We run subsea construction and repair jobs from two ships, and have won work that our present vehicles can't do. We want a hybrid electric work-class ROV: electric propulsion, with hydraulic arms and tools.

1. Work at 3,000 m in sea water at 2 °C, and stand on a hot deck between dives.
2. Carry 200 kg of payload (weight in water) on M20 screws under its floor, and still float up if power is lost.
3. Fit our hangar: 3.2 m long, 1.9 m wide and 2.9 m high, with the arms folded and the tether fitted. The crane takes 4.6 t in air.
4. Pull at least 10 kN ahead and sideways, and 8 kN upward, at standstill.
5. Use our 28 mm tether: two three-phase circuits at 3,300 V (60 and 400 Hz), 190 kW in all, an earth core and optical fibres.
6. Dock under our tether manager. Its latch closes under a head 140 mm across on a 90 mm neck, and pulls with up to 95 kN.
7. Give our tools 110 L/min of oil at 207 bar through ISO 16028 size 19 couplings.
8. Two arms. One is for fine work, with 1.7 m of reach and 122 kg lifted there. The other is for holding on, with 1.5 m of reach and 250 kg lifted with the arm stretched out level. Both grip 19 mm T-bar handles to ISO 13628-8.
9. If the link fails, thrust stops and the arms keep their hold.
10. The crew can exchange any thruster at sea with hand tools and one type of spare.
11. Twelve vehicles a year. This is a premium product: a lost day at sea costs us more than a better part.

The maker is a machine shop for marine equipment. It has one certified welder, and its router cuts no deeper than 200 mm.

## Design

**What depth and dock ask for**

At 3,000 m the sea presses with 1,025 × 9.81 × 3,000 = 30.2 N/mm². The docking pull of 95 kN is 2.4 times the weight of a 4.1 t vehicle. These two loads and the payload settle the layout: heavy machinery on a low deck, foam above it, and a lift column through both.

**1. Four level thrusters at 45 degrees**

A motor of 180 N m at 1,300 rpm gives 24.5 kW. With 60 % of that in the jet, a 386 mm duct round a 90 mm hub yields about 4.6 kN. Two thrusters ahead and two across would pull 9.2 kN each way, short of 10. Four at 45 degrees pull 4 × 4.6 × 0.707 = 13 kN both ways. Three more push upward. The two at the sides lean 22 degrees, so the three give about 13 kN.

**2. One thruster, seven times**

- The motor turns the propeller directly, so there are no gears to wear.
- In an air-filled can the shaft seal would face 30 N/mm². I fill the can with oil, and a diaphragm keeps it 0.3 bar above the sea.
- Paired 7208 bearings take thrust both ways; a 6205 that can float steadies the tail.
- The propeller's 32 mm seat sees 16 × 180,000/(π × 32³) = 28 N/mm² in shear.
- Only the mount differs: a pylon under a beam, or a post and plate on the foam.

**3. The docking pull goes straight to the floor**

Hung from a plate beam between the side frames, 95 kN over 1.62 m makes 38 kN m. In a beam 265 wide and 25 thick that is about 1,390 N/mm². Instead, two 40 mm aluminium plates run from the latch head to three floor beams. Beside their slots they see 95,000/(2 × 130 × 40) = 9 N/mm². Four M16 screws hold the stainless latch head, at 24 kN each.

**4. Foam that may shrink**

Without foam the vehicle weighs about 2,780 kg and displaces 1,095 kg. With 200 kg of payload, 1,885 kg of lift is missing. Syntactic foam of 416 kg/m³ lifts 609 kg per m³, so 3.1 m³ is needed; the pack has 3.19.

- The courses are 185 or 195 mm high, within the router's 200.
- At depth the foam is 0.5 % smaller and draws 4 mm away from each side frame. Its bolts clamp sleeves, which leave 5 mm free across the frame and 8 mm along it.
- Four tie rods hold the pack down through disc springs: 20 kN each on deck and 11 at depth, against 19 kN of total foam lift.

**5. A frame of screwed plates**

A welded tube frame would queue for one welder and need straightening. I rout the sides from 40 mm 6061 plate and screw them to sawn floor beams with M12. Counterbores keep the heads inside the 1.7 m width. Polyethylene panels take the knocks.

**6. Power, shared**

The 400 Hz circuit feeds a 130 kW transformer and rectifier; the 60 Hz circuit feeds a 60 kW pump motor. Seven thrusters at full power would take 172 kW, so software holds them to 100 kW together at their shafts: enough for the four level ones, which take 98. With the pump motor's 60 that leaves 30 of the tether's 190 kW for losses, lamps and electronics.

Eleven equal aluminium pods keep the inverters, the instrument nodes and the computer dry; the valve and arm boards lie in oil. With 176 outside and 140 inside, the bore sees 2 × 30.2 × 88²/(88² − 70²) = 164 N/mm², against a yield of about 240. The transformer would need a far larger pressure hull, so it stands in compensated oil.

**7. Two oil circuits**

Tools get 125 L/min and arms 30, so that a dirty tool can't foul an arm. At 207 bar they take 43 + 10 = 53 kW. That leaves under 7 kW for losses, about what the pumps lose, and nothing for the higher tool pressure in the table: the two flows need a common limit before release.

**8. Starboard arm: fine work (the Titan pieces)**

Vane actuators turn azimuth, elbow, pitch and yaw; a cylinder lifts the shoulder. At full reach with 122 kg, and the arm's estimated own weight:

| Joint | Needed, N m | Available, N m |
|---|---|---|
| Shoulder | 2,860 | 4,270 |
| Elbow | 1,360 | 1,400 |
| Pitch | 640 | 700 |

With the shoulder fully raised its lever is shortest: 1,730 N m against 1,680 with the forearm level. Azimuth twists the upper arm with 1,400 N m. I estimate peaks near 400 N/mm² at the belly's welds, too much for 6061, so the links are titanium grade 5; how many swings the welds last is still to be worked out before release.

**9. Port arm: holding on (the Atlas pieces)**

Five cylinders swing thick aluminium links; they are simple to mend. Stretched level with 250 kg:

| Joint | Needed, N m | Available, N m |
|---|---|---|
| Shoulder | 4,290 | 6,470 |
| Elbow | 2,400 | 2,660 |
| Pitch | 1,260 | 2,340 |

Swing gives 2,280 N m and yaw 930; neither lifts in this posture. The price of cylinders is a lever that shortens toward the ends of travel.

**10. Cables, hoses and a lost link**

Most kinds of circuit have their own connector size, but the control pod's supply and the node trunks share one, as do each valve pack's supply and level switch; these need keys of their own. Without its link the computer drops an enable line, which blocks the thrusters' power modules and cuts the valves' supply. Lock valves hold the arms, and open at 220 bar to relieve trapped oil, still too late for the port arm's notches (see below). Many long cables lie on trays at the lift column, and several hoses follow the side frames.

**Making, at twelve a year**

- Side frames, panels, foam and ducts: routed.
- Floor beams: sawn and drilled in a jig.
- Decks, horns and thin plates: laser-cut.
- Cans, pods, shafts and pins: turned.
- Most arm links, manifolds and pylons: milled. Pieces that share a pin or dowel in the port arm's base and knuckle are reamed together and stay numbered sets.
- Propellers, 84 a year: investment-cast, because their twisted blades would take long to mill.
- Welding: only the starboard upper arm and the pins' keepers.
- Bought: motors, bearings, pumps, valves, cylinders, vane actuators, transformer, sensors, lamps and connectors.

**Assembly**

1. Build thrusters, pods, valve packs and arms on the bench.
2. Join floor beams and decks; stand the lift plates on them.
3. Set down pump unit, transformer, pods, valve packs and reservoirs.
4. Add upper beams with the level thrusters, and the side frames with their screws slack.
5. Lower the bonded foam pack, tighten the frame's screws, then fit roof, tie rods, latch head and vertical thrusters.
6. Fit panels, brow and arms; lay cables and hoses, fill with oil, weigh in water and trim.

For service, a level thruster comes off with two M16 screws and a vertical one with four, besides its plug and earth strap. For the two at the sides, the side panel comes off first.

**Check against the brief**

| Need | Verdict |
|---|---|
| 3,000 m | To be tested in a pressure chamber, and for heat on deck; pod wall at 164 N/mm² |
| 200 kg payload, still floating | Fourteen M20 threads take it; 255 kg near the surface by calculation (4,365 − 4,110), and about 206 at depth, where the foam has lost 1.5 % of its volume; it floats level only with the payload centred about 865 mm from the stern; to be tested by weighing each vehicle |
| Size | Met: 2.90 × 1.71 × 2.59 m, the last over the bend restrictor |
| 4.6 t | 4.11 t by calculation, about 4.34 t with 200 kg (in water) of steel payload; to be weighed with it |
| Thrust | 13 kN estimated each way; to be tested, since two level thrusters always run in reverse, and so do all three vertical ones when they push upward; 8 kN takes 62 % of the estimate, and with less the propeller must change |
| Tether supply | Missed with everything at full power: seven thrusters and the pump motor would take 172 + 60 = 232 kW before losses, so they can't all run at full power together. The software holds the thrusters to 100 kW at their shafts, which leaves 190 − 100 − 60 = 30 kW for losses, lamps and electronics; these are to be tested before the first dive, and the limit comes down if they take more |
| Docking at 95 kN | Head met, 140 mm on a 90 mm neck. To be proof-loaded: 9 N/mm² in the lift plates, but about 110 in the floor beams beside their M16 holes, if the three share the pull evenly and the load is spread along them; the holes' edges see about 2.4 times that, over the 240 yield, so these beams must be thickened first |
| Tool oil | Flow met, 125 L/min through two size 19 couplings; pressure missed: 207 bar is the pump's pressure, and hose, filter and valve take some of it before the couplings. Before release the tool pump must be set higher by the loss at 110 L/min, with every part of that circuit rated for it and the couplings limited to 207 bar, since a stalled tool would otherwise get the whole setting; this takes more of the motor's 60 kW, and the pressure at the couplings is to be tested |
| Fine arm | Reach met, 1.94 m; with 122 kg the elbow and the raised shoulder have only about 3 % in hand, the pitch 9; friction uses up the shoulder's, so its cylinder needs a larger bore; to be load-tested |
| Holding arm | Reach met, 1.66 m; torque suffices for 250 kg stretched level by 11 % at the elbow, less friction and pressure losses, still to be worked out; to be load-tested |
| T-bar handles | Both pairs of jaws have 19 mm notches; grip to be tested, since each jaw can close only 0.2 mm further: a bar under 18.6 mm stays loose unless the notches are made shallower |
| Lost link | To be tested; oil that leaks past the vanes may let the fine arm creep; their maker must give the rate before release, and joints that sink need brakes |
| Thruster exchange | To be tested at sea; pylon and post are swapped on the spare |
| Price | Not costed |

Weak spots:

- The buoyancy margin is thin and rests on estimated masses. It stays open until the parts are weighed, and any excess needs more foam.
- Near the ends of its travel the holding arm's shoulder lifts about 200 kg, its pitch about 220, its folded elbow about 145, and its yaw swings about 110.

The gravest: at stall, single notches in that arm are estimated slightly above the 240 N/mm² yield, and a crack there could drop a load beside the crew on deck. Before the arm is released for making they need larger radii or thicker metal, to be worked out, until even a push that opens the lock valves at 220 bar stays safely below yield and repeated lifts start no crack; the first arm gets strain gauges, and thicker metal, here and in the floor beams, may together with the fine arm's larger cylinder and any brakes add at most 6 kg in water without more foam, all that the payload leaves at depth. The model still lacks this change and the others called for above, among them the tool pump's higher setting with the parts rated for it and the limit at the couplings.

design.py (build123d, millimetres) builds the pieces and their assembly, and ends with product, the parts list, where each made piece names the folder of its shop programs. Its other words: bodies: what moves as one, the first standing still; joins: how the copies of a body hold; joints: a tree, each at 0 in the pose drawn; loops: pins that close a linkage; cables: drawn only; order: each copy with the way it comes from, and how far; show: about six seconds of the product at work; yearly: how many are made in a year; spec: the ratings, loads, sizes and flows of such a product; drives: what moves each axis; tools: tool points with their payload; balances: it walks, flies, swims or balances; tolerances: datums, sizes and fits that matter, by piece. Part 1 of 6:

FILE: design.py
"""Hybrid electric work-class ROV: seven direct-drive thrusters, a foam pack on a plate frame, two hydraulic arms.
The tether manager that docks on top is a machine of its own. x runs forward from the stern, y to port, z up."""
import math
from collections import defaultdict, namedtuple
from functools import cache

from build123d import *


# ---- Side frames
HALF_WIDTH, PLATE = 850, 40
INNER = HALF_WIDTH - PLATE
BASE, SILL, RAIL_LOW, RAIL_TOP, ARCH_TOP, WAIST, TOP = 25, 122, 343, 475, 1042, 1205, 2000
RAIL_MID = (RAIL_LOW + RAIL_TOP) / 2
LEAN = 13  # every post leans forward
SEAM, TOP_SEAM = 1, 625
AFT_POST, MID_POST, GATE_POST, BOW_POST = (495, 620), (825, 1115), (1420, 1557), (1851, 2033)  # edges, at the base
TOE, HORN_SEAM, NOSE, TONGUE_END = 2300, 2430, 2895, 2525
HORN_PLATE, TONGUE = 15, 20
SLOT, EDGE = 26, 6
LATTICE_X, LATTICE_WIDTH, LATTICE_RIB = 1910, 66, 6
LATTICES = ((125, 350, 3), (490, 755, 4), (885, 1160, 4))  # from, to, crosses
STRAP_RECESS, TOE_RECESS = (30, 36, 5), (55, 8)  # length, height and depth; length and depth
BACK_POCKET, BACK_CORNER = 30, 25  # depth and corner radius of the lightening pockets that face the foam
TIE_LEVELS = [low + 12 for low, _, _ in LATTICES[1:]]  # cable ties pass through the lowest cells of the upper panels
SUNK, WASHER_D, WASHER = 14, 66, 6
# At 3000 m the foam is 0.5 % smaller: it draws 4 from each side frame and slides up to 7 along it. Polyethylene grows 3.7 a metre in 25 K.
SLEEVE_D, SLEEVE, SLEEVE_FIT, FLOAT, FRAME_FLOAT, PANEL_FLOAT, RUB_FLOAT = 24, 20, 24.5, 8, 5, 0.5, 4
FLOAT_HOLE, WASHER_SEAT = SLEEVE_D + 2 * FLOAT, WASHER_D + 2 * FLOAT
LOW_ROW, MID_ROW, HIGH_ROW = 1135, 1285, 1905
PANEL_ANCHOR = (1190, HIGH_ROW)
PANEL_BOLTS = [(125, MID_ROW), (580, MID_ROW), (1360, MID_ROW), (2005, MID_ROW), (125, HIGH_ROW), (580, HIGH_ROW), PANEL_ANCHOR, (2150, HIGH_ROW)]
AFT_BOLTS, MID_BOLTS, BOW_BOLTS = [(120, LOW_ROW), (568, LOW_ROW)], [(690, LOW_ROW), (1325, LOW_ROW)], [(2022, LOW_ROW), (2260, 1355), (2340, HIGH_ROW)]
HORN_SCREWS = [(2473, 1457), (2495, 1630), (2495, 1667), (2505, 1903)]
TOP_BAR, SHELF_SCREW, NOSE_BAR = (2637, 2078), (2645, 1830), (2848, 1822)
NOSE_SCREWS = [(NOSE_BAR[0], NOSE_BAR[1] + dz) for dz in (-18, 18)]
NOSE_STRIP, NOSE_FACE, NOSE_HOLES = (20, 70), NOSE_BAR[0] + 25, [(y, -18) for y in range(-700, 701, 140)]
GATE_EYE, GATE_HOLE = (1556, RAIL_TOP + 6), (1580, RAIL_MID)
BROW_HALF = INNER + TONGUE

# ---- Beams, decks and lift frame
FLOOR_BEAMS, BEAM_WIDTH, BEAM_TOP, BEAM_SCREWS = (120, 410, 760, 1262, 1500, 1685, 2270), 60, 110, (49, 85)
DECK_PLATE, DECK_EDGE, DECK_ROWS = 20, 90, (125, 495, 715)
DECK = BEAM_TOP + DECK_PLATE
DECK_SCREWS = [(FLOOR_BEAMS[k], y) for y, beams in zip(DECK_ROWS, ((0, 2, 4, 6), (5, 6), (0, 1, 3, 5, 6))) for k in beams]
ARM_BEAMS, BEARER_WIDTH, BEARER_SCREWS = FLOOR_BEAMS[-2:], 50, [(-12, 60), (12, 60)]
BEARER_X, BEARER_HALF = sum(ARM_BEAMS) / 2, (ARM_BEAMS[1] - ARM_BEAMS[0] - BEAM_WIDTH) / 2
RUB_ROW, RUB_SCREWS = 755, [FLOOR_BEAMS[k] for k in (1, 3, 6)]
STRAPS, STRAP_PITCH, STRAP_PLATE = (585, 1203, 1940), 90, 15
UPPER_BEAM, STERN_X, STERN_SCREW, STERN_FEET = 25, 45, 640, (-450, 450)
AFT_BEAM_SCREWS, MID_BEAM_SCREWS, FORE_BEAM_SCREWS = (52,), (1035, 1107, 1179, 1251), (2030, 2080)
LIFT_X, LIFT_Y, LIFT_PLATE, LIFT_TOP, COLUMN_HALF = 1200, 55, 40, 1930, 110
LIFT_FEET, LIFT_SHOULDERS = [FLOOR_BEAMS[k] for k in (2, 3, 5)], (LIFT_X - 180, LIFT_X + 180)
TRAY_X, TRAY_HALF, TRAY_TOP, TRAY_LEG, TRAY_WALL, TRAY_SCREWS = 1220, 900, 505, 80, 6, [(-280, -25), (280, -25)]
LATCH_SCREWS = [(x, y) for x in (-75, 75) for y in (-LIFT_Y, LIFT_Y)]
RING_SCREWS = [(-300, 0), (300, 0), (-60, -294), (-60, 294)]
SHELF_PLATE, SHELF_AFT = 20, 2545
SHELF_LOW, SHELF_FORE, SHELF_TIES = SHELF_SCREW[1] - SHELF_PLATE / 2, NOSE_BAR[0] - 25, (-560, 0, 560)
BROW_LAMPS, BROW_CAMERAS = [(2770, y) for y in (-660, -440, -230, 230, 440, 660)], [(2770, -550), (2770, 550)]
PAN_AT, SONAR_AT, BEACON_AT, TILT_DROP = (2650, 60), (2680, -330), (2640, 660), 200

# ---- Foam
COURSES = (825, 1020, 1205, 1390, 1575, 1760, 1945)  # bonded slabs, each within the router's stroke
SLABS, FOAM_AFT, FOAM_JOINT, KEEL_BOW = (1, 2, 3, 4, "top"), 20, 1220, 1580
FOAM_FRONT = {COURSES[1]: 2150, COURSES[2]: 2310}
FOAM_BOW, FOAM_CORNER, ROOF = 2390, 48, TOP - 5
BOARD_ANCHOR, BOARD_NOTCH, BOARD_EAR, SCOOP = (0, 1860), 230, (70, 55), (35, 110, 190)  # the scoop's depth, and its half width at floor and mouth
BOARD_BOLTS = [(y, z) for y in (-600, 600) for z in (1480, BOARD_ANCHOR[1])] + [BOARD_ANCHOR]
SPLITTER_Z, SPLITTER_SCREWS = 1765, [(-195, 0), (195, 0)]
RECESS_X, RECESS_HALF = 1680, 260
STERN_HALF, WELL_LENGTH, COLUMN_WELL, LATCH_WELL = 240, 135, 90, 125  # half sizes of the stern thruster's slot, and of the well round column and latch head
KEEL_STERN, KEEL_HALF, TONGUE_TIP = (665, 485), 360, (1950, 190)  # the keel's aft corner, its half width at the bow, and the tongue's corner
TIE_RODS, ROD_SUNK, ROD_HOLE, ROD_LENGTH = [(x, s * y) for x, y in ((190, 450), (2070, 480)) for s in (-1, 1)], 38, 28, 1025
DISC, DISCS, DISC_FREE, DISC_FITTED = (36, 71, 4), 8, 5.6, 4.4  # DIN 2093 A 71: bore, outside and thickness; a stack's count; heights of one
INSERT_D, INSERT_LENGTH = 25, 60
BEAM_LEVEL, MID_LEVEL = COURSES[1] - UPPER_BEAM / 2, COURSES[0] - UPPER_BEAM / 2

# ---- Thruster: z along the shaft from the can's front face, x toward the pylon
CAN_D, CAN_LENGTH, CAP, STATOR_D, CAP_BORE, CAN_PCD, CAN_FLAT = 250, 150, 25, 190, 180, 218, 118
FLUTES, FLUTE_R, FLUTE_AT = 24, 11, 129
STATOR_Z, ROTOR_Z, ROTOR_D = (-133, -17), (-125, -25), 132
THRUST_Z, THRUST_WIDTH, TAIL_Z, TAIL_WIDTH, TAIL_FLOAT, RESOLVER_Z, RESOLVER_R = 46, 18, -152, 15, 0.8, -165, 23
TAIL_SEAT, THRUST_SEAT, SEAL_TRACK = 25.01, 40.01, 38  # ground: k5, k5 and h8
PROP_SEAT, NUT_THREAD = 32, 40  # 28 N/mm2 of shear in the seat at 180 N m
NUT_Z, RETAINER, RETAINER_D, RETAINER_PCD = THRUST_Z + 2 * THRUST_WIDTH, 5, 110, 93
CONE_FLANGE, SPIDER_Z, CONE_NOSE, SPIDER_PCD, SPIDER_PAD = 14, 95, 178, 108, 20
DUCT_Z, MOUTH, DUCT_R, DUCT_BORE, DUCT_PCD = 145, 315, 230, 193, 430
HUB_Z, HUB_D, PROP_R, PROP_PITCH, BLADES = (184, 272), 90, 190, 400, 3
BLADE_ROWS = ((30, 23, 15), (70, 44, 13), (110, 65, 11), (150, 86, 8), (196, 110, 5))  # radius, half width, thickness
PYLON_TOP, PYLON_Z, PYLON_WIDTH, PYLON_EARS, PYLON_FOOT = 233, -CAN_LENGTH / 2, 80, (-148, 148), 25
PYLON_SCREWS = [(y, z) for y in (-26, 26) for z in (-24, 24)]
MOUNT_BOLTS, MOUNT_EARTH, POST_LENGTH, MOUNT_SUNK = [(-30, -290), (30, -290), *[(y, 75) for y in PYLON_EARS[::-1]]], (0, -245), 116, 11  # of the vertical thrusters
LEVEL_Z, MOUTH_Y, AFT_MOUTH, FORE_MOUTH = COURSES[1] - UPPER_BEAM - PYLON_TOP, 640, 436, 1826
CANT, SIDE_VERTICAL, AFT_VERTICAL = 22, (645, 1477), (430, 1440)
PLUG_AT, PLUG_LENGTH, PLUG_THREAD = (-55, 0), 50, 18
Shell = namedtuple("Shell", "thread sleeve boot grams duty")
CONNECTORS = {  # each circuit has a shell of its own size, so that no plug fits another's socket
    "Motor connector": Shell(24, 40, 26, 260, "three phases 1 kV 80 A, earth, resolver and thermistor"),
    "Feed connector": Shell(22, 34, 24, 210, "two poles 1 kV DC 80 A and earth"),
    "Trunk connector": Shell(20, 29, 22, 160, "24 V 40 A, 120 V 15 A, data and enable"),
    "Connector": Shell(16, 24, 16, 100, "24 V and 120 V 12 A, data and enable"),
    "Fibre connector": Shell(14, 21, 14, 80, "two single-mode fibres"),
    "Video connector": Shell(12, 18, 14, 60, "Ethernet pairs"),
}
SHELL_THREADS = {shell.thread: 1.5 for shell in CONNECTORS.values()}
DIAPHRAGM_AT, FILLER_AT, JAM_SCREW, SHAFT_TIP = (55, 0), (0, 55), (5, 0), HUB_Z[1] + 22
CHAMBER, CHAMBER_FLOOR, GUARD, GUARD_BORE = (80, 164), PLUG_THREAD - CAN_LENGTH - CAP, 2, 56  # the cap's wiring chamber lies between two diameters
STATOR_PLUG, STATOR_PLUG_AT, LEAD_LANES = (20, 38, 19), (0, -61), [45.5 + 5 * k for k in range(5)]
STUD, CAP_EARTH, CAN_EARTH = (6, 12), (-40, -50), (0, 9 - CAN_LENGTH)  # an earth stud is a screw and washer on a spot that is left bare

# ---- Electronics housings, valve packs and junction box
POD_D, POD_BORE, POD_HEIGHT, POD_LEDGE, POD_FLOOR, POD_LID, POD_PCD = 176, 140, 170, 90, 28, 40, 158
POD_PLUGS, NODE_PLUGS = 92, 104
BOARD, BOARD_HOLES = (120, 60, 1.6), [(x, y) for x in (-55, 55) for y in (-25, 25)]
INLET, ALARM_PLUG, GATE_PLUG, RESOLVER_PLUG = (-44, 22), (30, 23), (34, 6), (-22, -22)  # pin 1 of each
PORT_PLUGS, PACK_PLUG, COIL_PLUGS = [(x, -23) for x in range(-45, 20, 16)], (48, -4), [(-36, -24), (8, -24)]
SENSOR_PLUGS, SERVO_PLUG, BASE_PLUG = [(-42, -24), (-13, -24)], (16, -24), (-46, -13)
MODULE_HOLES, MODULE_POLES, POLE_TOP = [(-38, 0), (38, 0)], [(x, 39) for x in range(-20, 21, 10)], 84
LID_EARTH, LEDGE_EARTH, FOOT_EARTH, DECK_EARTH = (0, 0), (0, -62), (-70, 70), (-100, 100)  # a pod's earth studs
MANIFOLD, VALVE_COVER, GASKET, SQUEEZED = (420, 160, 120), (364, 160, 100), 2, 1.6
VALVES, VALVE_BOARD, VALVE_PLUGS, VALVE_OIL = [(-140 + 40 * k, 36) for k in range(8)], (0, -28), [(-110, -28), (40, -28)], (110, -28)
GALLERY, MAIN_PORT, WORK_WAY, PORT_DEPTH, ADAPTOR, MAIN_ADAPTOR, ELBOW_RISE = 18, 26, 7, 20, 20, 32, 45
GALLERIES, WORK_PORTS = (22, 91), (45, 68)  # heights of pressure and tank, and of A and B
CAVITY = ((18.5, 82), (17.5, 63), (16, 40), (14.5, 24))  # diameter and floor of each step: a seal passes a port only in a wider step
LANDS = ((74, 80), (52, 60), (33, 38))  # the cartridge's seals, in the three reamed steps
COVER_SCREWS, HOSE_PORTS = [(x, y) for x in (-150, 0, 150) for y in (-72, 72)], [(x, z) for x, _ in VALVES for z in WORK_PORTS]
JUNCTION, JUNCTION_AT, JUNCTION_LID, TRANSFORMER = (160, 240, 110), (-160, -70), 20, (680, 440, 335)
JUNCTION_SCREWS, JUNCTION_FEET = [(x, y) for x in (-71, 71) for y in (-90, 90)], [(0, -75), (0, 75)]
JUNCTION_PLUGS, JUNCTION_OIL, JUNCTION_WAY, TERMINALS = [(-25, 55), (25, -5)], (-25, -65), (42, 0), range(-54, 55, 18)
JUNCTION_FIBRE, SPLICE_TRAY, TERMINAL_TOP = (30, 65), (-42, 40), 38
JUNCTION_EARTHS, TANK_LUG = ((45, -70), (-40, 50)), (130, -55)  # on the lid, in the wall, and on the tank beside them

# ---- What stands on the decks: places, then the feet of one unit
FOOT = 15
DECK_PLAN = {
    "Inverter": ([(190, -445), (190, 445), (1250, -445), (1250, -215), (1710, -445), (1710, -215), (190, 215)], [(-69, -69), (69, 69)]),
    "Node": ([(190, -215), (1480, -215), (1480, -445)], [(-69, -69), (69, 69)]),
    "Control": ([(1740, 370)], [(-69, -69), (69, 69)]),
    "Valve pack": ([(1270, -680), (1270, 680)], [(-197, 0), (197, 0)]),
    "Transformer": ([(695, -350)], [(x, y) for x in (-365, 365) for y in (-205, 205)]),
    "Pump motor": ([(830, 330)], [(x, y) for x in (-220, 220) for y in (-205, 205)]),
    "Reservoir": ([(440, -690), (440, 690)], [(-320, -45), (320, 45)]),
    "Compensator": ([(865, -690), (865, 690), (1885, -690), (1560, 460)], [(0, -92), (0, 92)]),
    "Large compensator": ([(1545, 248)], [(-78, 78), (78, -78)]),
    "Filter": ([(1650, -690), (1750, -690), (1650, 690), (1750, 690)], [(0, -62), (0, 62)]),
    "Tool valve": ([(1925, -500)], [(-85, 0), (85, 0)]),
    "Gyro": ([(1930, 250)], [(-108, 0), (108, 0)]),
    "Doppler log": ([(1930, -230)], [(0, -102), (0, 102)]),
    "Depth gauge": ([(2110, 330)], [(0, -40), (0, 40)]),
    "Bow camera": ([(2190, 190)], [(0, -58), (0, 58)]),
    "Anode": ([(2150, -200), (1975, 410)], [(-80, 0), (80, 0)]),
    "Earth stud": ([(1085, -350), (1595, -570), (1440, 550), (440, 180), (100, -305), (100, 355), (2060, -130), (2060, 130), (1800, -110), (1800, 110)], [(0, 0)]),
}
DECK_PLAN["Pod stud"] = ([at for kind in ("Inverter", "Node", "Control") for at in DECK_PLAN[kind][0]], [DECK_EARTH])
PUMP_AXIS, MOTOR_HALF, TOOL_FLANGE, ARM_FLANGE = 210, 325, 181, 106.4  # SAE J744 C and A two-bolt flanges
TOOL_PUMP, ARM_PUMP = (TOOL_FLANGE, 127, 16), (ARM_FLANGE, 82.55, 10)  # bolt span, pilot and bolt
TANK_PORTS, TANK_TOP = ((215, 46), (120, 32), (-120, 22)), 215  # place and size of a reservoir's adaptors; the last is for the case drain
STERN_LAMPS, EARTH_LUG = [(78, -150), (78, 150)], (0, 90)

# ---- Arms: each link has x along it and y along its pitch axis
PIN, BUSH, BUSH_LENGTH, PLAY, FLAG, FLAG_ARM = 25, 28, 15, 0.3, 5, 32
BUSH_FLANGE, END_FLOAT = 1.5, 0.2  # the flange of each bush is the pivot's thrust face
COLLAR = BUSH_FLANGE + END_FLOAT
KING_PIN, KING_BUSH, KING_LENGTH = 40, 44, 30  # 47 N/mm2 on the bushes and 150 in the pin with 250 kg at full reach
EYE, SET_SCREW, SHIM = 34, 10, 1
FOOT_SCREWS = [(y, z) for y in (-26, 26) for z in (-14, 14)]
FOOT_PEGS, PEG, FOOT_RING = [(-14, 26), (14, -26)], 8, 72
OIL_WAY, CROSS_WAY, FLOOD_WAY, WIRE_WAY, WIRE_AT = 3.5, 3.1, 2, 15, (-13.5, 0)
FOOT_PORTS = [(0, 8.5 * (k - 3.5)) for k in range(8)]  # of a vane actuator; the middle four go on to a wrist motor
WRIST_PORTS, PORT_RING, BASE_RING, RING_CORD, RING_SEAT = FOOT_PORTS[2:6], 4, 8, 1.5, 1.15  # bores of the face O-rings, their cord and their seats' depth
HUB_PORTS, BANJO_WAY, BANJO_NECK, BANJO_EYE = [(0, -27), (-9.5, 0), (9.5, 0), (0, 27)], 13.5, 29, 14  # in each end of a wrist actuator's shaft
BASE_AT, BASE_PAD, BASE_SCREWS, BASE_WAYS = (0, -240), (190, 80, 20), [(-80, 0), (80, 0)], [(x, 0) for x in range(-48, 49, 16)]
UNION_TOP, UNION_PORTS = 200, [(-15 if k % 2 else -42, 13 * k) for k in range(-3, 4)]  # on the azimuth's turning cap, 26 apart for the hoses' nuts
Vane = namedtuple("Vane", "d width foot hub pcd turn")
ELBOW_VANE, WRIST_VANE = Vane(124, 104, 70, 90, 66, 154), Vane(100, 88, 62, 76, 54, 0)
DIAMOND_LENGTH, DIAMOND_SHANK, DIAMOND_TAP = 26, 9.5, 7  # the second pin on each actuator flange
DIAMOND_NOSE, DIAMOND_LAND, DIAMOND_WAIST = 9.92, 4, 8.4  # over its lands, their width, and across its relief
TITAN_AT, TITAN_SHOULDER, TITAN_ANCHOR, TITAN_RAM = (2170, -495), (121, 185), (143, 82), (429, -41)
TITAN_UPPER, TITAN_FORE, TITAN_KNUCKLE = 851, 483, 133
TITAN_POSE = (67, -150, -7)  # shoulder, elbow, wrist pitch
TITAN_CHEEK, TITAN_WEB, TITAN_HALF = 10, 6, ELBOW_VANE.width / 2 + SHIM
FORK_HALF, FORK_TINE = WRIST_VANE.width / 2 + SHIM, 13
TITAN_BACK, TITAN_BELLY = ((342, 65), (719, 137)), ((420, -78), (694, 6))
TITAN_WEBS = {"Titan lower back": ((110, 44), (340, 53)), "Titan upper back": ((345, 54), (690, 120)), "Titan belly": ((110, -6), (685, 16))}
SHOULDER_PORTS = [(x, 0.9 * y) for x, (_, y) in zip((45, 105, 75), UNION_PORTS[1::2])]  # on the shoulder cylinder, from its tail pin: A, its sensor's lead, and B
BELLY_WAY, BELLY_LEAN, BELLY_BEND = 25, 5, 76  # their holes in the belly, set toward the shoulder as the cylinder swings, and their turn above its axis
TITAN_FEET, TURRET_FOOT, TURRET_SCREWS = [(x, y) for x in (-45, 45) for y in (-78, 78)], 70, [(0, 55), (0, 140)]
ELBOW_COVER, UNION_TURN, UNION_REACH = 20, 163, 100
FOREARM_X, FOREARM_HIGH, FOREARM_WIDE, FOREARM_WALL, FOREARM_LID = (ELBOW_VANE.foot, TITAN_FORE - WRIST_VANE.foot), 96, 84, 12, 6
FOREARM_MID, FOREARM_BLEED, OIL_REACH = sum(FOREARM_X) / 2, (110, 22), 32
FOREARM_SCREWS = [(x, z) for x in range(-150, 151, 50) for z in (-42, 42)] + [(-168, 0), (168, 0)]
FOREARM_BOARD, SERVO_WAY, SERVO_ROW = 175, (250, -20), FOREARM_X[1] - OIL_REACH - FOREARM_MID
SERVO_PORTS, SERVO_SCREWS = [(s * SERVO_ROW, z) for s in (-1, 1) for _, z in FOOT_PORTS], [(s * (SERVO_ROW - 10), z) for s in (-1, 1) for z in (-21, 0, 21)]
ATLAS_AT, ATLAS_SHOULDER, ATLAS_ANCHOR = (2230, 620), (88, 193), (146, 100)
ATLAS_UPPER, ATLAS_FORE, ATLAS_KNUCKLE, ATLAS_YAW = 658, 423, 148, 129
ATLAS_POSE = (95, -130, -53)
ATLAS_PLATE, ATLAS_GAP, ATLAS_HALF, ATLAS_CHEEK, ATLAS_FORE_CHEEK = 25, 110, 43, 20, 30
ATLAS_OUT = ATLAS_HALF + ATLAS_CHEEK
FORE_IN = ATLAS_OUT + COLLAR
FORE_OUT = FORE_IN + ATLAS_FORE_CHEEK
ATLAS_FEET, PILLAR, PILLAR_AT = [(x, y) for x in (-360, -130) for y in (-118, 125)], (240, 90), (-200, 45)
PILLAR_SCREWS = [(PILLAR_AT[0] + x, PILLAR_AT[1] + y) for y in (-26, 26) for x in (-100, 0, 100)]
PILLAR_DOWELS = [(PILLAR_AT[0] + x, PILLAR_AT[1]) for x in (-75, 75)]
SWING_TAIL, SWING_LUG, SHOULDER_TAIL, ELBOW_TAIL, ELBOW_LUG = (-420, -60), (0, -75), (440, -39), (258, 45), (-81, 53)
PITCH_TAIL, PITCH_LUG, PITCH_Y, YAW_TAIL, YAW_LUG = (50, 55), (0, 89), -35, (-75, 8), (-8, 44)
SWING_SLOT = 55  # where the yoke's slot for the swing cylinder ends, short of the slot for the shoulder's
LUG_HALF, LUG_R, LUG_SLOPE, LUG_SLOT = 28, 22, 45, 33  # the pitch lug's half width and head, the slope of its gusset, and where its slot ends
YAW_EAR = 42  # radius of the yaw link's ears round their bushes, which carry the hand's pitch moment
SPINE_SCREWS, SPINE_DOWEL, SPINE_PIN = [(160, -8), (270, -8)], (183, -8), (16, 50)
BACK_WEB, BELLY_WEB, WEB_END = ((60, 23), (95, 2), 212), (472, (550, -28), (575, -3)), 25  # ends, steps and end radius of the webs between the upper arm's cheeks
KNUCKLE_GAP, KNUCKLE_PLATE, KNUCKLE_SCREWS = 25, 20, [(x, s * (ATLAS_OUT - BUSH_LENGTH / 2)) for x, s in ((40, -1), (75, -1), (-45, 1), (-27, 1))]
KNUCKLE_WALLS, REBATE = ((-22, 90, -1), (-58, 20, 1)), 5  # from, to, side
Ram = namedtuple("Ram", "bore rod closed stroke neck tail eye pin tail_pin offset", defaults=[0])
RAMS = {
    "Titan shoulder": Ram(50, 25, 343, 184, 45, 2 * (TITAN_HALF - PLAY), EYE, PIN, PIN),
    "Atlas swing": Ram(50, 25, 354, 133, 50, ATLAS_GAP - 2 * PLAY, EYE, PIN, PIN),
    "Atlas shoulder": Ram(63, 28, 340, 206, 45, 2 * (ATLAS_HALF - PLAY), EYE, PIN, PIN),
    "Atlas elbow": Ram(60, 25, 314, 182, 45, 2 * (ATLAS_HALF - PLAY), EYE, PIN, PIN),
    "Atlas pitch": Ram(45, 20, 294, 158, 40, 2 * (FORE_IN - PLAY), 22, 20, PIN, PITCH_Y),  # its tail spans the fork, and the pin is in shear
    "Atlas yaw": Ram(40, 18, 179, 81, 26, 2 * (KNUCKLE_GAP - PLAY), 18, 16, 16),
}
PRESSURE = 20.7  # N/mm2
ATLAS_FLOWS, JAW_FLOW = {"swing": 3.4, "shoulder": 8, "elbow": 3.6, "pitch": 3.2, "yaw": 1.3}, 0.8  # L/min, as the flow regulators in the work ports are set

# ---- Wrist and jaws: x along the tool, z along the jaw pivots
WRIST_D, WRIST_LENGTH, WRIST_BORE, WRIST_FLOOR, WRIST_FLANGE, WRIST_PCD = 120, 90, 94, 12, 8, 107
WRIST_FACE = WRIST_LENGTH + WRIST_FLANGE + 2
QUILL, QUILL_SOCKET, MOTOR_BACK, PORT_BOSS = (6, 20), 8, 24, (10, 36)  # transfer tubes plug into the barrel's floor and into a boss on the motor's back
LINK_PORTS = [(ATLAS_YAW - reach, z) for reach, (_, z) in zip((15, 37, 37, 15), WRIST_PORTS)]  # where each oil way of the port arm's yaw link has its adaptor
LINK_PORT_DEPTH = 10
PALM_HALF, PALM_SCREWS, PALM_DOWELS, PALM_PIN = 34, [(0, -22), (0, 22)], [(-28, 0), (28, 0)], 65  # the screws lie between the idler pins
JAW_PIVOT, IDLER_PIVOT, JAW_LINK, JAW_PLATE = (43, 52), (79, 19), 85, 20
KNOB, KNOB_R = (-14, -31), 8  # the knob from its pivot, with the jaws shut
JAW_BORE, JAW_ROD, PISTON_END, CROSSHEAD_END = 42, 20, 11, 47
PARALLEL_STROKE, CLAW_STROKE, PALM_FLOOR, JAW_FLOOR = 20.8, 24.2, 10, 176
JAW_NOTCH, CLAW_NOTCH, CLAW_FORK, LEVER_EYE, IDLER_EYE = 191, 72, 92, 16.1, 10.1

CLEAR = {3: 3.4, 4: 4.5, 5: 5.5, 6: 6.6, 8: 9, 10: 11, 12: 13.5, 16: 17.5}
SINK = {10: 22.4, 12: 26.9}  # ISO 10642 heads
UP, DOWN, PORT, STARBOARD, AHEAD, ASTERN = (0, 0, 1), (0, 0, -1), (0, 1, 0), (0, -1, 0), (1, 0, 0), (-1, 0, 0)
CUT, KEEP = Mode.SUBTRACT, Mode.INTERSECT
HERE, OVER = Location(), Rot(180, 0, 0)
SIDE, END = Plane.XZ, Plane.YZ  # SIDE faces starboard, END faces forward


# ======== Sketch and feature helpers
def outline(*corners):
    """A face through corners (x, y), or (x, y, r) where the corner is rounded."""
    points, runs = [Vector(*c[:2]) for c in corners], []
    for k, (corner, here) in enumerate(zip(corners, points)):
        back, on = (points[k - 1] - here).normalized(), (points[(k + 1) % len(points)] - here).normalized()
        r, half = (*corner, 0)[2], math.radians(back.get_angle(on)) / 2
        runs.append([here + back * r / math.tan(half), here + (back + on).normalized() * (r / math.sin(half) - r), here + on * r / math.tan(half)] if r else [here])
    return closed(runs)


def lobes(*circles):
    """The face inside a belt that runs anticlockwise round circles (x, y, r); a negative r is a hollow."""
    normals = [math.atan2(b[1] - a[1], b[0] - a[0]) - math.acos((a[2] - b[2]) / math.dist(a[:2], b[:2])) for a, b in zip(circles, circles[1:] + circles[:1])]
    runs = []
    for k, (x, y, r) in enumerate(circles):
        sweep = (normals[k] - normals[k - 1]) % math.copysign(math.tau, r)
        runs.append([Vector(x + r * math.cos(normals[k - 1] + sweep * t), y + r * math.sin(normals[k - 1] + sweep * t)) for t in (0, 0.5, 1)])
    return closed(runs)


def closed(runs):
    """Corners and three-point arcs, joined by straight lines."""
    edges = []
    for run, after in zip(runs, runs[1:] + runs[:1]):
        if len(run) == 3:
            edges.append(Edge.make_three_point_arc(*run))
        if (run[-1] - after[0]).length > 1e-6:
            edges.append(Edge.make_line(run[-1], after[0]))
    face = Face(Wire(edges))
    return face if face.normal_at().Z > 0 else -face


def oblong(x0, x1, y0, y1, r=0):
    return outline((x0, y0, r), (x1, y0, r), (x1, y1, r), (x0, y1, r))


def centred(length, width, r=0):
    return oblong(-length / 2, length / 2, -width / 2, width / 2, r)


def both_sides(*corners):
    """An outline that is symmetric about the x axis, from the corners of one half."""
    return outline(*corners, *[(c[0], -c[1], *c[2:]) for c in reversed(corners) if c[1]])


def slot(a, b, width=SLOT):
    return lobes((*a, width / 2), (*b, width / 2))


def ring_of(count, pcd, first=0):
    return [(pcd / 2 * math.cos(math.radians(first + 360 * k / count)), pcd / 2 * math.sin(math.radians(first + 360 * k / count))) for k in range(count)]


def shifted(spots, by):
    return [(x + by[0], y + by[1]) for x, y in spots]


def level(z):
    return Plane.XY.offset(z)


def on_top(z, spots):
    return [Pos(x, y, z) for x, y in spots]


def beneath(z, spots):
    return [Pos(x, y, z) * OVER for x, y in spots]


def on_side(y, spots):
    """Places (x, z) on a face that looks away from y = 0."""
    return [Pos(x, y, z) * Rot(-math.copysign(90, y), 0, 0) for x, z in spots]


def on_end(x, spots, way=1):
    return [Pos(x, y, z) * Rot(0, 90 * way, 0) for y, z in spots]


def pad(faces, start, end, plane=Plane.XY, mode=Mode.ADD):
    """Extrudes a sketch, or several, from start to end along the plane's normal."""
    extrude([plane.offset(start) * f for f in (faces if isinstance(faces, list) else [faces])], amount=end - start, dir=plane.z_dir, mode=mode)


def pocket(faces, start, end, plane=Plane.XY):
    pad(faces, start, end, plane, CUT)


def boss(d, start, end, spots=((0, 0),), plane=Plane.XY, mode=Mode.ADD):
    with Locations(plane.offset((start + end) / 2)), Locations(*spots):
        Cylinder(d / 2, abs(end - start), mode=mode)


def holes(d, start, end, spots=((0, 0),), plane=Plane.XY):
    boss(d, start, end, spots, plane, CUT)


def countersunk(size, z, spots):
    with Locations(*on_top(z, spots)):
        CounterSinkHole(CLEAR[size] / 2, SINK[size] / 2, counter_sink_angle=90)


def end_taps(size, half, depth, spots, plane=SIDE):
    """Tapped holes in both of two opposite faces."""
    for s in (-1, 1):
        holes(size, s * half, s * (half - depth), spots, plane)


def drilled(d, depth, places):
    """Blind holes that end in the drill's point; z points out of each."""
    with Locations(*places):
        add(Solid.revolve(SIDE * outline((0, 1), (d / 2, 1), (d / 2, -depth), (0, -depth - 0.3 * d)), 360, Axis.Z), mode=CUT)


def turned(*corners):
    """Revolves a half section of (radius, z) corners about z."""
    revolve(Plane.XZ * outline(*corners), Axis.Z)


def make_ring(bore, outside, width):
    with BuildPart() as ring:
        boss(outside, 0, width)
        if bore:
            holes(bore, 0, width)
    return ring.part


def other_hand(piece, about=Plane.XY):
    with BuildPart() as twin:
        add(piece.mirror(about))
    return twin.part


# ======== Side frames: drawn flat, x forward, y up, z outward
def lean(x, z, *radius):
    """The point at height z on the leaning edge that starts from x at the base."""
    return (x + (z - BASE) * math.tan(math.radians(LEAN)), z, *radius)


def floor_screws(*beams):
    return [(FLOOR_BEAMS[k], z) for k in beams for z in BEAM_SCREWS]


def strap_screw(k, end):
    return (STRAPS[k] + end * STRAP_PITCH / 2, RAIL_MID)


AFT_SCREWS = floor_screws(0, 1) + [strap_screw(0, -1), (STERN_X, STERN_SCREW), (AFT_BEAM_SCREWS[0], BEAM_LEVEL)]
MID_SCREWS = floor_screws(2, 3) + [strap_screw(0, 1), strap_screw(1, -1)] + [(x, MID_LEVEL) for x in MID_BEAM_SCREWS]
GATE_SCREWS = floor_screws(4) + [strap_screw(1, 1), strap_screw(2, -1)]
BOW_SCREWS = floor_screws(5, 6) + [strap_screw(2, 1)] + [(x, BEAM_LEVEL) for x in FORE_BEAM_SCREWS]
STRAP_SCREWS = [strap_screw(k, end) for k in range(len(STRAPS)) for end in (-1, 1)]


def side_holes(screws, bolts=()):
    """Counterbores for the M12 frame screws, those of the rail straps in shallow recesses, and for the M16 foam bolts with their wide washers."""
    if recesses := [Pos(*spot) * centred(*STRAP_RECESS[:2], 9) for spot in screws if spot in STRAP_SCREWS]:
        pocket(recesses, PLATE - STRAP_RECESS[2], PLATE)
    holes(CLEAR[12], 0, PLATE, screws)
    holes(20, PLATE - SUNK, PLATE, screws)
    if bolts:
        holes(FLOAT_HOLE, 0, PLATE, bolts)
        holes(WASHER_SEAT, SLEEVE - FRAME_FLOAT, PLATE, bolts)


def panel_holes(bolts, anchor):
    """A polyethylene panel is nipped at its anchor, slides in slots along that row, and floats on the other sleeves."""
    row, others = [x for x, z in bolts if z == anchor[1] and x != anchor[0]], [p for p in bolts if p[1] != anchor[1]]
    holes(SLEEVE_FIT, 0, PLATE, [anchor])
    holes(WASHER_SEAT, SLEEVE, PLATE, [anchor])
    pocket([slot((x - FLOAT, anchor[1]), (x + FLOAT, anchor[1]), SLEEVE_FIT) for x in row], 0, PLATE)
    holes(FLOAT_HOLE, 0, PLATE, others)
    holes(WASHER_SEAT, SLEEVE - PANEL_FLOAT, PLATE, [p for p in bolts if p != anchor])


def round_edges(plate):
    fillet(plate.faces().sort_by(Axis.Z)[-1].edges(), EDGE)


def back_pocket(*corners):
    pocket(outline(*[(*corner, BACK_CORNER) for corner in corners]), 0, BACK_POCKET)


def rail_slot(x0, x1, z=RAIL_MID, width=SLOT):
    return slot((x0 + width / 2, z), (x1 - width / 2, z), width)


def post_slot(x, z0=SILL + 10, z1=RAIL_LOW - 10):
    return slot(lean(x, z0), lean(x, z1))


@cache
def make_aft_frame_starboard():
    edge, seam = AFT_POST[0] - SEAM, TOP_SEAM - SEAM
    with BuildPart() as frame:
        pad(outline((0, BASE, 10), lean(edge, BASE), lean(edge, SILL), (360, SILL, 50), (300, RAIL_LOW, 40), lean(edge, RAIL_LOW), lean(edge, RAIL_TOP),
                    (265, RAIL_TOP, 45), (225, 600, 560), (225, 837, 225), (430, ARCH_TOP, 465), (seam, ARCH_TOP), (seam, WAIST), (0, WAIST, 8)), 0, PLATE)
        pocket([outline((88, SILL, 20), (275, SILL, 20), (215, RAIL_LOW, 20), (88, RAIL_LOW, 20)),
                outline((88, RAIL_TOP, 12), (195, RAIL_TOP, 12), (158, 590, 400), (150, 688, 12), (88, 688, 12)),
                outline((88, 810, 12), (160, 810, 12), (195, 910, 400), (290, 1022, 20), (88, 1022, 20)),
                rail_slot(88, 152, 750), rail_slot(88, 210), rail_slot(285, 515)], 0, PLATE)
        round_edges(frame)
        pocket([rail_slot(18, 76, z) for z in (STERN_SCREW, BEAM_LEVEL)], PLATE - 8, PLATE)
        side_holes(AFT_SCREWS, AFT_BOLTS)
    return frame.part


@cache
def make_mid_frame_starboard():
    with BuildPart() as frame:
        pad(outline(lean(AFT_POST[0], BASE), lean(GATE_POST[0] - SEAM, BASE), lean(GATE_POST[0] - SEAM, SILL), lean(MID_POST[1], SILL, 25), lean(MID_POST[1], 880, 120),
                    (1402, 968, 60), (1402, WAIST, 8), (TOP_SEAM, WAIST), (TOP_SEAM, ARCH_TOP), (790, ARCH_TOP, 395), (1022, 812, 280), (944, RAIL_TOP, 45),
                    lean(AFT_POST[0], RAIL_TOP)), 0, PLATE)
        pocket([outline(lean(AFT_POST[1], SILL, 15), lean(MID_POST[0], SILL, 25), lean(MID_POST[0], RAIL_LOW, 25), lean(AFT_POST[1], RAIL_LOW, 15)),
                rail_slot(715, 915), post_slot(sum(AFT_POST) / 2), *[post_slot(x, *span) for x in (915, 1033) for span in ((), (RAIL_TOP + 5, 690))]], 0, PLATE)
        round_edges(frame)
        back_pocket((1015, 855), (1275, 855), (1372, 985), (1372, 1070), (1260, 1070), (1260, 1180), (755, 1180), (755, 1060), (900, 1000))
        side_holes(MID_SCREWS, MID_BOLTS)
    return frame.part


@cache
def make_bay_gate_starboard():
    aft, fore, (x, z) = MID_POST[1] + SEAM, BOW_POST[0] - SEAM, GATE_EYE
    with BuildPart() as gate:
        pad(outline(lean(GATE_POST[0], BASE), lean(GATE_POST[1], BASE), lean(GATE_POST[1], RAIL_LOW, 12), lean(fore, RAIL_LOW), lean(fore, RAIL_TOP),
                    (x + 26, RAIL_TOP, 9), (x + 26, z + 22, 16), (x - 26, z + 22, 16), (x - 26, RAIL_TOP, 9),
                    lean(aft, RAIL_TOP), lean(aft, RAIL_LOW), lean(GATE_POST[0], RAIL_LOW, 12)), 0, PLATE)
        pocket([rail_slot(1275, 1520), rail_slot(1635, 1868), post_slot(sum(GATE_POST) / 2)], 0, PLATE)
        round_edges(gate)
        holes(13, 0, PLATE, [GATE_EYE])
        holes(22, 0, PLATE, [GATE_HOLE])
        side_holes(GATE_SCREWS)
    return gate.part


def lattice(z0, z1, crosses):
    """A panel of the bow post, and the cells between its crossed ribs."""
    x0, x1, step = LATTICE_X, LATTICE_X + LATTICE_WIDTH, (z1 - z0) / crosses
    corners = [lean(x0, z0), lean(x1, z0), lean(x1, z1), lean(x0, z1)]
    with BuildSketch() as cells:
        add(outline(*corners))
        for k in range(crosses):
            for a, b in ((x0, x1), (x1, x0)):
                add(slot(lean(a, z0 + k * step), lean(b, z0 + (k + 1) * step), LATTICE_RIB), mode=CUT)
        fillet(cells.vertices(), 3.5)
    return outline(lean(x0 - 2, z0 - 2, 6), lean(x1 + 2, z0 - 2, 6), lean(x1 + 2, z1 + 2, 6), lean(x0 - 2, z1 + 2, 6)), list(cells.faces())


@cache
def make_bow_post_starboard():
    edge, panels = GATE_POST[1] + SEAM, [lattice(*row) for row in LATTICES]
    with BuildPart() as post:
        pad(outline(lean(edge, BASE), (TOE, BASE, 10), (TOE, 130, 20), lean(BOW_POST[1], 130, 70), lean(BOW_POST[1], 700, 2500), (2300, 1060, 1200), (HORN_SEAM, 1320),
                    (TONGUE_END, 1470, 30), (TONGUE_END, TOP, 10), (2283, TOP), (2082, WAIST, 55), (1945, WAIST, 8), (1945, 1050, 60), lean(BOW_POST[0], 905, 190),
                    lean(BOW_POST[0], SILL, 25), lean(edge, SILL)), 0, PLATE)
        round_edges(post)
        pocket(oblong(HORN_SEAM, NOSE, WAIST, TOP), TONGUE, PLATE)  # half lap for the horn
        pocket([panel for panel, _ in panels], PLATE - 5, PLATE)
        pocket([cell for _, cells in panels for cell in cells], PLATE - 18, PLATE)
        pocket([rail_slot(lean(LATTICE_X + 14, z)[0], lean(LATTICE_X + 52, z)[0], z, 16) for z in (376, 452, 783, 850)], PLATE - SUNK, PLATE)
        pocket(oblong(TOE - TOE_RECESS[0], TOE, BASE, DECK), PLATE - TOE_RECESS[1], PLATE)
        holes(9, 0, PLATE, [lean(LATTICE_X + LATTICE_WIDTH / 2, z) for z in TIE_LEVELS])
        back_pocket((2160, 1415), (2405, 1415), (2405, 1845), (2270, 1845))
        side_holes(BOW_SCREWS, BOW_BOLTS)
        holes(12, 0, TONGUE, HORN_SCREWS)
    return post.part


@cache
def make_side_panel_starboard():
    low, aft, fore = WAIST + 5, RECESS_X - RECESS_HALF, RECESS_X + RECESS_HALF
    with BuildPart() as panel:
        pad(outline((0, low, 10), (aft, low, 8), (aft, 1628, 110), (RECESS_X, 1735, 470), (fore, 1628, 110), (fore, low, 8), (2058, low, 50), (2250, TOP, 35), (0, TOP, 15)), 0, PLATE)
        pocket([outline((RECESS_X + s * RECESS_HALF, 1685, 11), (RECESS_X + s * 150, 1748, 450), (RECESS_X + s * 30, 1762, 11), (RECESS_X + s * 30, 1928, 11),
                        (RECESS_X + s * RECESS_HALF, 1928, 11)) for s in (-1, 1)], 0, PLATE)
        round_edges(panel)
        holes(13, 0, PLATE, [(RECESS_X + dx, 1965) for dx in (-212, 0, 212)])
        panel_holes(PANEL_BOLTS, PANEL_ANCHOR)
    return panel.part


def make_aft_frame_port():
    return other_hand(make_aft_frame_starboard())


def make_mid_frame_port():
    return other_hand(make_mid_frame_starboard())


def make_bay_gate_port():
    return other_hand(make_bay_gate_starboard())


def make_bow_post_port():
    return other_hand(make_bow_post_starboard())


def make_side_panel_port():
    return other_hand(make_side_panel_starboard())


@cache
def make_horn_starboard():
    edge, top = HORN_SEAM + SEAM, TOP + SEAM
    with BuildPart() as horn:
        pad(outline((edge, 1318), (2645, 1660, 620), (NOSE, 1752, 15), (NOSE, 1875, 60), (2775, 2058, 330), (2570, 2132, 300), (2400, 2072, 500), (2286, top), (edge, top)), 0, HORN_PLATE)
        pocket([outline((2533, 1858, 25), (2825, 1858, 25), (2735, 1985, 260), (2620, 2048, 60), (2533, 2030, 25)),
                outline((2533, 1600, 28), (2650, 1705, 300), (2775, 1800, 28), (2533, 1800, 25))], 0, HORN_PLATE)
        pocket(Pos(NOSE, NOSE_BAR[1]) * centred(2 * (NOSE - NOSE_FACE + SEAM), NOSE_STRIP[1] + 2 * SEAM, 2), 0, HORN_PLATE)  # for the nose strip
        countersunk(12, HORN_PLATE, HORN_SCREWS + NOSE_SCREWS + [TOP_BAR, SHELF_SCREW])
        holes(13, 0, HORN_PLATE, [(2468, 1583), (2468, 1838), (2508, 1750), (2552, 1548), (2592, 2075), (2683, 1684), (2725, 1716), (2778, 1982)])  # for tooling
    return horn.part


def make_horn_port():
    return other_hand(make_horn_starboard())


def make_rail_strap():
    ends = [(s * STRAP_PITCH / 2, 0) for s in (-1, 1)]
    with BuildPart() as strap:
        pad(slot(*ends, 50), 0, STRAP_PLATE)
        holes(12, 0, STRAP_PLATE, ends)
    return strap.part


def make_wide_washer():
    return make_ring(CLEAR[16], WASHER_D, WASHER)


def make_foam_sleeve():
    """The bolt clamps it between washer and insert, so that no preload reaches the bond. 40 N m twists the bond with 0.7 N/mm2."""
    return make_ring(17, SLEEVE_D, SLEEVE)


def make_spring_stack():
    """It presses with 20 kN on deck, and with 11 kN when the foam under it is 4.7 shorter."""
    bore, r, gap = DISC[0] / 2, DISC[1] / 2, DISC_FITTED - DISC[2]
    with BuildPart() as stack:
        for k in range(DISCS):
            foot, way = (k + k % 2) * DISC_FITTED, (-1) ** k
            turned(*[(x, foot + way * z) for x, z in ((bore, 0), (bore + 1, 0), (r, gap), (r, DISC_FITTED), (r - 1, DISC_FITTED), (bore, DISC[2]))])
    return stack.part


def make_spring_guide():
    bore, pilot, end = CLEAR[16] / 2, DISC[0] / 2 - 0.25, 2 - DISCS * DISC_FITTED
    with BuildPart() as guide:
        turned((bore, end), (pilot - 0.5, end), (pilot, end + 0.5), (pilot, 0), (24, 0), (24, WASHER), (bore, WASHER))
    return guide.part


def make_foam_insert():  # grooved for the adhesive
    r = INSERT_D / 2 - 0.1
    with BuildPart() as insert:
        turned((8, 0), (r, 0), *[corner for z in (-20, -40) for corner in ((r, z + 2), (r - 1, z + 2), (r - 1, z - 2), (r, z - 2))],
               (r, 1 - INSERT_LENGTH), (r - 1, -INSERT_LENGTH), (8, -INSERT_LENGTH))
    return insert.part

# ======== Where the thrusters stand
def level_thruster(mouth_x, ahead, side):
    axis = Vector(ahead, side, 0).normalized()
    return Plane(Vector(mouth_x, side * MOUTH_Y, LEVEL_Z) - axis * MOUTH, x_dir=(0, 0, 1), z_dir=axis).location


def side_thruster(side):
    sin, cos = math.sin(math.radians(CANT)), math.cos(math.radians(CANT))
    return Plane((RECESS_X, side * SIDE_VERTICAL[0], SIDE_VERTICAL[1]), x_dir=(0, -side * cos, -sin), z_dir=(0, -side * sin, cos)).location


THRUSTERS = {
    "aft starboard": level_thruster(AFT_MOUTH, 1, -1), "aft port": level_thruster(AFT_MOUTH, 1, 1),
    "fore starboard": level_thruster(FORE_MOUTH, -1, -1), "fore port": level_thruster(FORE_MOUTH, -1, 1),
    "starboard vertical": side_thruster(-1), "port vertical": side_thruster(1),
    "aft vertical": Pos(AFT_VERTICAL[0], 0, AFT_VERTICAL[1]),
}


def pylon_seats(*names):
    """Where the bolts of these level thrusters enter their beam; z points out of it."""
    return [THRUSTERS[n] * seat for n in names for seat in on_end(PYLON_TOP, [(y, PYLON_Z) for y in PYLON_EARS], -1)]


def mount_seats(name):
    """Where the bolts of a vertical thruster's plate enter the foam."""
    return [THRUSTERS[name] * seat for seat in on_end(PYLON_TOP, MOUNT_BOLTS, -1)]


def in_plan(places):
    return [(p.position.X, p.position.Y) for p in places]


# ======== Beams, decks, lift frame and brow
def make_floor_beam():
    with BuildPart() as beam:
        pad(centred(BEAM_WIDTH, 2 * INNER), BASE, BEAM_TOP)
        end_taps(12, INNER, 28, [(0, z) for z in BEAM_SCREWS])
        holes(10, BEAM_TOP - 24, BEAM_TOP, [(0, s * y) for y in DECK_ROWS for s in (-1, 1)])
        holes(10, BASE, BASE + 22, [(0, s * RUB_ROW) for s in (-1, 1)])
        holes(CLEAR[16], BASE, BEAM_TOP, [(0, s * LIFT_Y) for s in (-1, 1)])
        holes(20, BASE, BASE + 40, [(0, s * 640) for s in (-1, 1)])  # M20 mounts for skids and trim lead
    return beam.part


ARM_FEET = {"Titan": shifted(TITAN_FEET, TITAN_AT), "Atlas": shifted(ATLAS_FEET, ATLAS_AT)}
BEARER_ROWS = {arm: sorted({y for _, y in feet}) for arm, feet in ARM_FEET.items()}
BEARER_ENDS = [spot for rows in BEARER_ROWS.values() for y in rows for spot in shifted(BEARER_SCREWS, (y, 0))]


def make_arm_beam():
    with BuildPart() as beam:
        add(make_floor_beam())
        holes(CLEAR[12], -BEAM_WIDTH / 2, BEAM_WIDTH / 2, BEARER_ENDS, END)
    return beam.part


def bearer(arm):
    """One lies under each row of an arm's bolts, and hands its moment to the two arm beams as 7 kN at most at each end."""
    with BuildPart() as bar:
        pad(centred(2 * BEARER_HALF, BEARER_WIDTH), BASE, BEAM_TOP)
        end_taps(12, BEARER_HALF, 34, BEARER_SCREWS, END)
        holes(16, BEAM_TOP - 36, BEAM_TOP, sorted({(x - BEARER_X, 0) for x, _ in ARM_FEET[arm]}))
    return bar.part


def make_titan_bearer():
    return bearer("Titan")


def make_atlas_bearer():
    return bearer("Atlas")


def make_rub_strip():
    """Held at its middle screw; it grows and shrinks in slots at the other two."""
    (aft, middle, fore), half = RUB_SCREWS, HALF_WIDTH - RUB_ROW - 5
    with BuildPart() as strip:
        pad(oblong(130, TOE - 5, -half, half, 30), 0, BASE)
        for width, depth in ((CLEAR[10], BASE), (22, 13)):
            holes(width, 0, depth, [(middle, 0)])
            pocket([slot((x - RUB_FLOAT, 0), (x + RUB_FLOAT, 0), width) for x in (aft, fore)], 0, depth)
    return strip.part


def deck(side):
    feet = [p for places, pattern in DECK_PLAN.values() for at in places for p in shifted(pattern, at) if p[1] * side > 0]
    drains = [(x, side * y) for x in (265, 520, 650, 880, 1010, 1140, 1380, 1592) for y in range(190, 720, 130)]
    with BuildPart() as plate:
        pad(oblong(20, TOE, side * DECK_EDGE, side * (INNER - 2), 20), 0, DECK_PLATE)
        holes(90, 0, DECK_PLATE, [p for p in drains if all(math.dist(p, f) > 68 for f in feet)])
        if side < 0:
            holes(160, 0, DECK_PLATE, DECK_PLAN["Doppler log"][0])
        holes(10, 0, DECK_PLATE, feet)
        holes(CLEAR[16], 0, DECK_PLATE, ARM_FEET["Atlas" if side > 0 else "Titan"])
        holes(CLEAR[12], 0, DECK_PLATE, [(STERN_X, side * STERN_FEET[1])])
        countersunk(10, DECK_PLATE, [(x, side * y) for x, y in DECK_SCREWS])
    return plate.part


def make_deck_starboard():
    return deck(-1)


def make_deck_port():
    return deck(1)


def make_stern_frame():  # drawn flat, x up
    top, half = COURSES[1] - UPPER_BEAM, UPPER_BEAM / 2
    with BuildPart() as frame:
        pad(both_sides((DECK, INNER), (top, INNER), (top, INNER - 90), (RAIL_TOP, INNER - 90, 40)), -half, half)
        pocket([oblong(DECK + 60, RAIL_TOP - 70, y - 120, y + 120, 30) for y in range(-600, 601, 300)], -half, half)
        end_taps(12, INNER, 28, [(STERN_SCREW, 0)])
        holes(12, DECK, DECK + 29, [(y, 0) for y in STERN_FEET], END)
        holes(12, top - 29, top, [(s * (INNER - 60), 0) for s in (-1, 1)], END)
    return frame.part


def make_lift_plate():  # drawn flat, x forward, y up
    (aft, mid, fore), shoulder, half = LIFT_FEET, COURSES[0] - UPPER_BEAM, LIFT_PLATE / 2
    with BuildPart() as plate:
        pad(outline((aft - 40, BEAM_TOP), (aft + 50, BEAM_TOP), (1070, 660, 50), (mid - 40, 660, 50), (mid - 40, BEAM_TOP), (mid + 40, BEAM_TOP), (mid + 40, 740, 25),
                    (fore - 50, BEAM_TOP), (fore + 40, BEAM_TOP), (fore + 40, 170, 60), (LIFT_X + 220, shoulder, 10), (LIFT_X + COLUMN_HALF, shoulder, 15),
                    (LIFT_X + COLUMN_HALF, LIFT_TOP), (LIFT_X - COLUMN_HALF, LIFT_TOP), (LIFT_X - COLUMN_HALF, shoulder, 15), (LIFT_X - 220, shoulder, 10), (aft - 40, 170, 60)), -half, half)
        pocket([slot((LIFT_X, z), (LIFT_X, z + 180), 90) for z in (940, 1260, 1580)], -half, half)
        holes(16, -BEAM_TOP, -BEAM_TOP - 40, [(x, 0) for x in LIFT_FEET], SIDE)
        holes(16, -LIFT_TOP, 45 - LIFT_TOP, [(LIFT_X + x, 0) for x, y in LATCH_SCREWS if y > 0], SIDE)
        holes(12, -shoulder, 33 - shoulder, [(x, 0) for x in LIFT_SHOULDERS], SIDE)
        holes(10, -half, half, shifted(TRAY_SCREWS, (TRAY_X, TRAY_TOP)))
    return plate.part


def make_cable_tray():  # drawn heel down
    with BuildPart() as tray:
        pad(outline((0, 0), (TRAY_LEG, 0), (TRAY_LEG, TRAY_WALL), (TRAY_WALL, TRAY_WALL), (TRAY_WALL, TRAY_LEG), (0, TRAY_LEG)), -TRAY_HALF, TRAY_HALF, END)
        holes(CLEAR[10], -TRAY_WALL, 0, [(x, -z) for x, z in TRAY_SCREWS], SIDE)
        holes(9, 0, TRAY_WALL, [(x, y) for x in range(-800, 801, 200) for y in (18, 68)])  # for cable ties
    return tray.part


def sunk_in_beam(spots):
    holes(CLEAR[12], 0, UPPER_BEAM, spots)
    holes(20, UPPER_BEAM - SUNK, UPPER_BEAM, spots)


AFT_BEAM_SEATS = [(STERN_X, s * (INNER - 60)) for s in (-1, 1)]
MID_BEAM_SEATS = [(x, s * LIFT_Y) for x in LIFT_SHOULDERS for s in (-1, 1)]


def make_aft_beam():
    with BuildPart() as beam:
        pad(both_sides((15, INNER), (88, INNER), (88, 640, 80), (305, 400, 60), (305, 230, 30), (150, 130, 80)), 0, UPPER_BEAM)
        end_taps(12, INNER, 28, [(x, UPPER_BEAM / 2) for x in AFT_BEAM_SCREWS])
        holes(16, 0, UPPER_BEAM, TIE_RODS[:2] + in_plan(pylon_seats("aft starboard", "aft port")))
        sunk_in_beam(AFT_BEAM_SEATS + STERN_LAMPS)
    return beam.part


def make_mid_beam():
    with BuildPart() as beam:
        pad(both_sides((970, 150, 100), (1010, 400, 100), (1010, INNER), (1275, INNER), (1275, 450, 100), (1430, 150, 60)), 0, UPPER_BEAM)
        pocket([oblong(LIFT_X - 140, LIFT_X + 140, -77, 77, 12), *[slot((1143, s * 280), (1143, s * 660), 130) for s in (-1, 1)]], 0, UPPER_BEAM)
        end_taps(12, INNER, 28, [(x, UPPER_BEAM / 2) for x in MID_BEAM_SCREWS])
        sunk_in_beam(MID_BEAM_SEATS)
    return beam.part


def make_fore_beam():
    with BuildPart() as beam:
        pad(both_sides((1965, 320, 100), (2008, 420, 100), (2008, INNER), (2103, INNER), (2103, 620, 80), (2245, 490, 30), (2245, 420, 40), (2120, 220, 100)), 0, UPPER_BEAM)
        end_taps(12, INNER, 28, [(x, UPPER_BEAM / 2) for x in FORE_BEAM_SCREWS])
        holes(16, 0, UPPER_BEAM, TIE_RODS[2:] + in_plan(pylon_seats("fore starboard", "fore port")))
    return beam.part


GRIP_LOCK, GRIP_NOSE = (0, 70), 35.8
LATCH_TOP, BEND_SOCKET, BEND_FLOOR, BEND_LOCK, BEND_GROOVE, VERTEBRAE, VERTEBRA = 180, 56, 95, (0, 106), 50, 12, 40
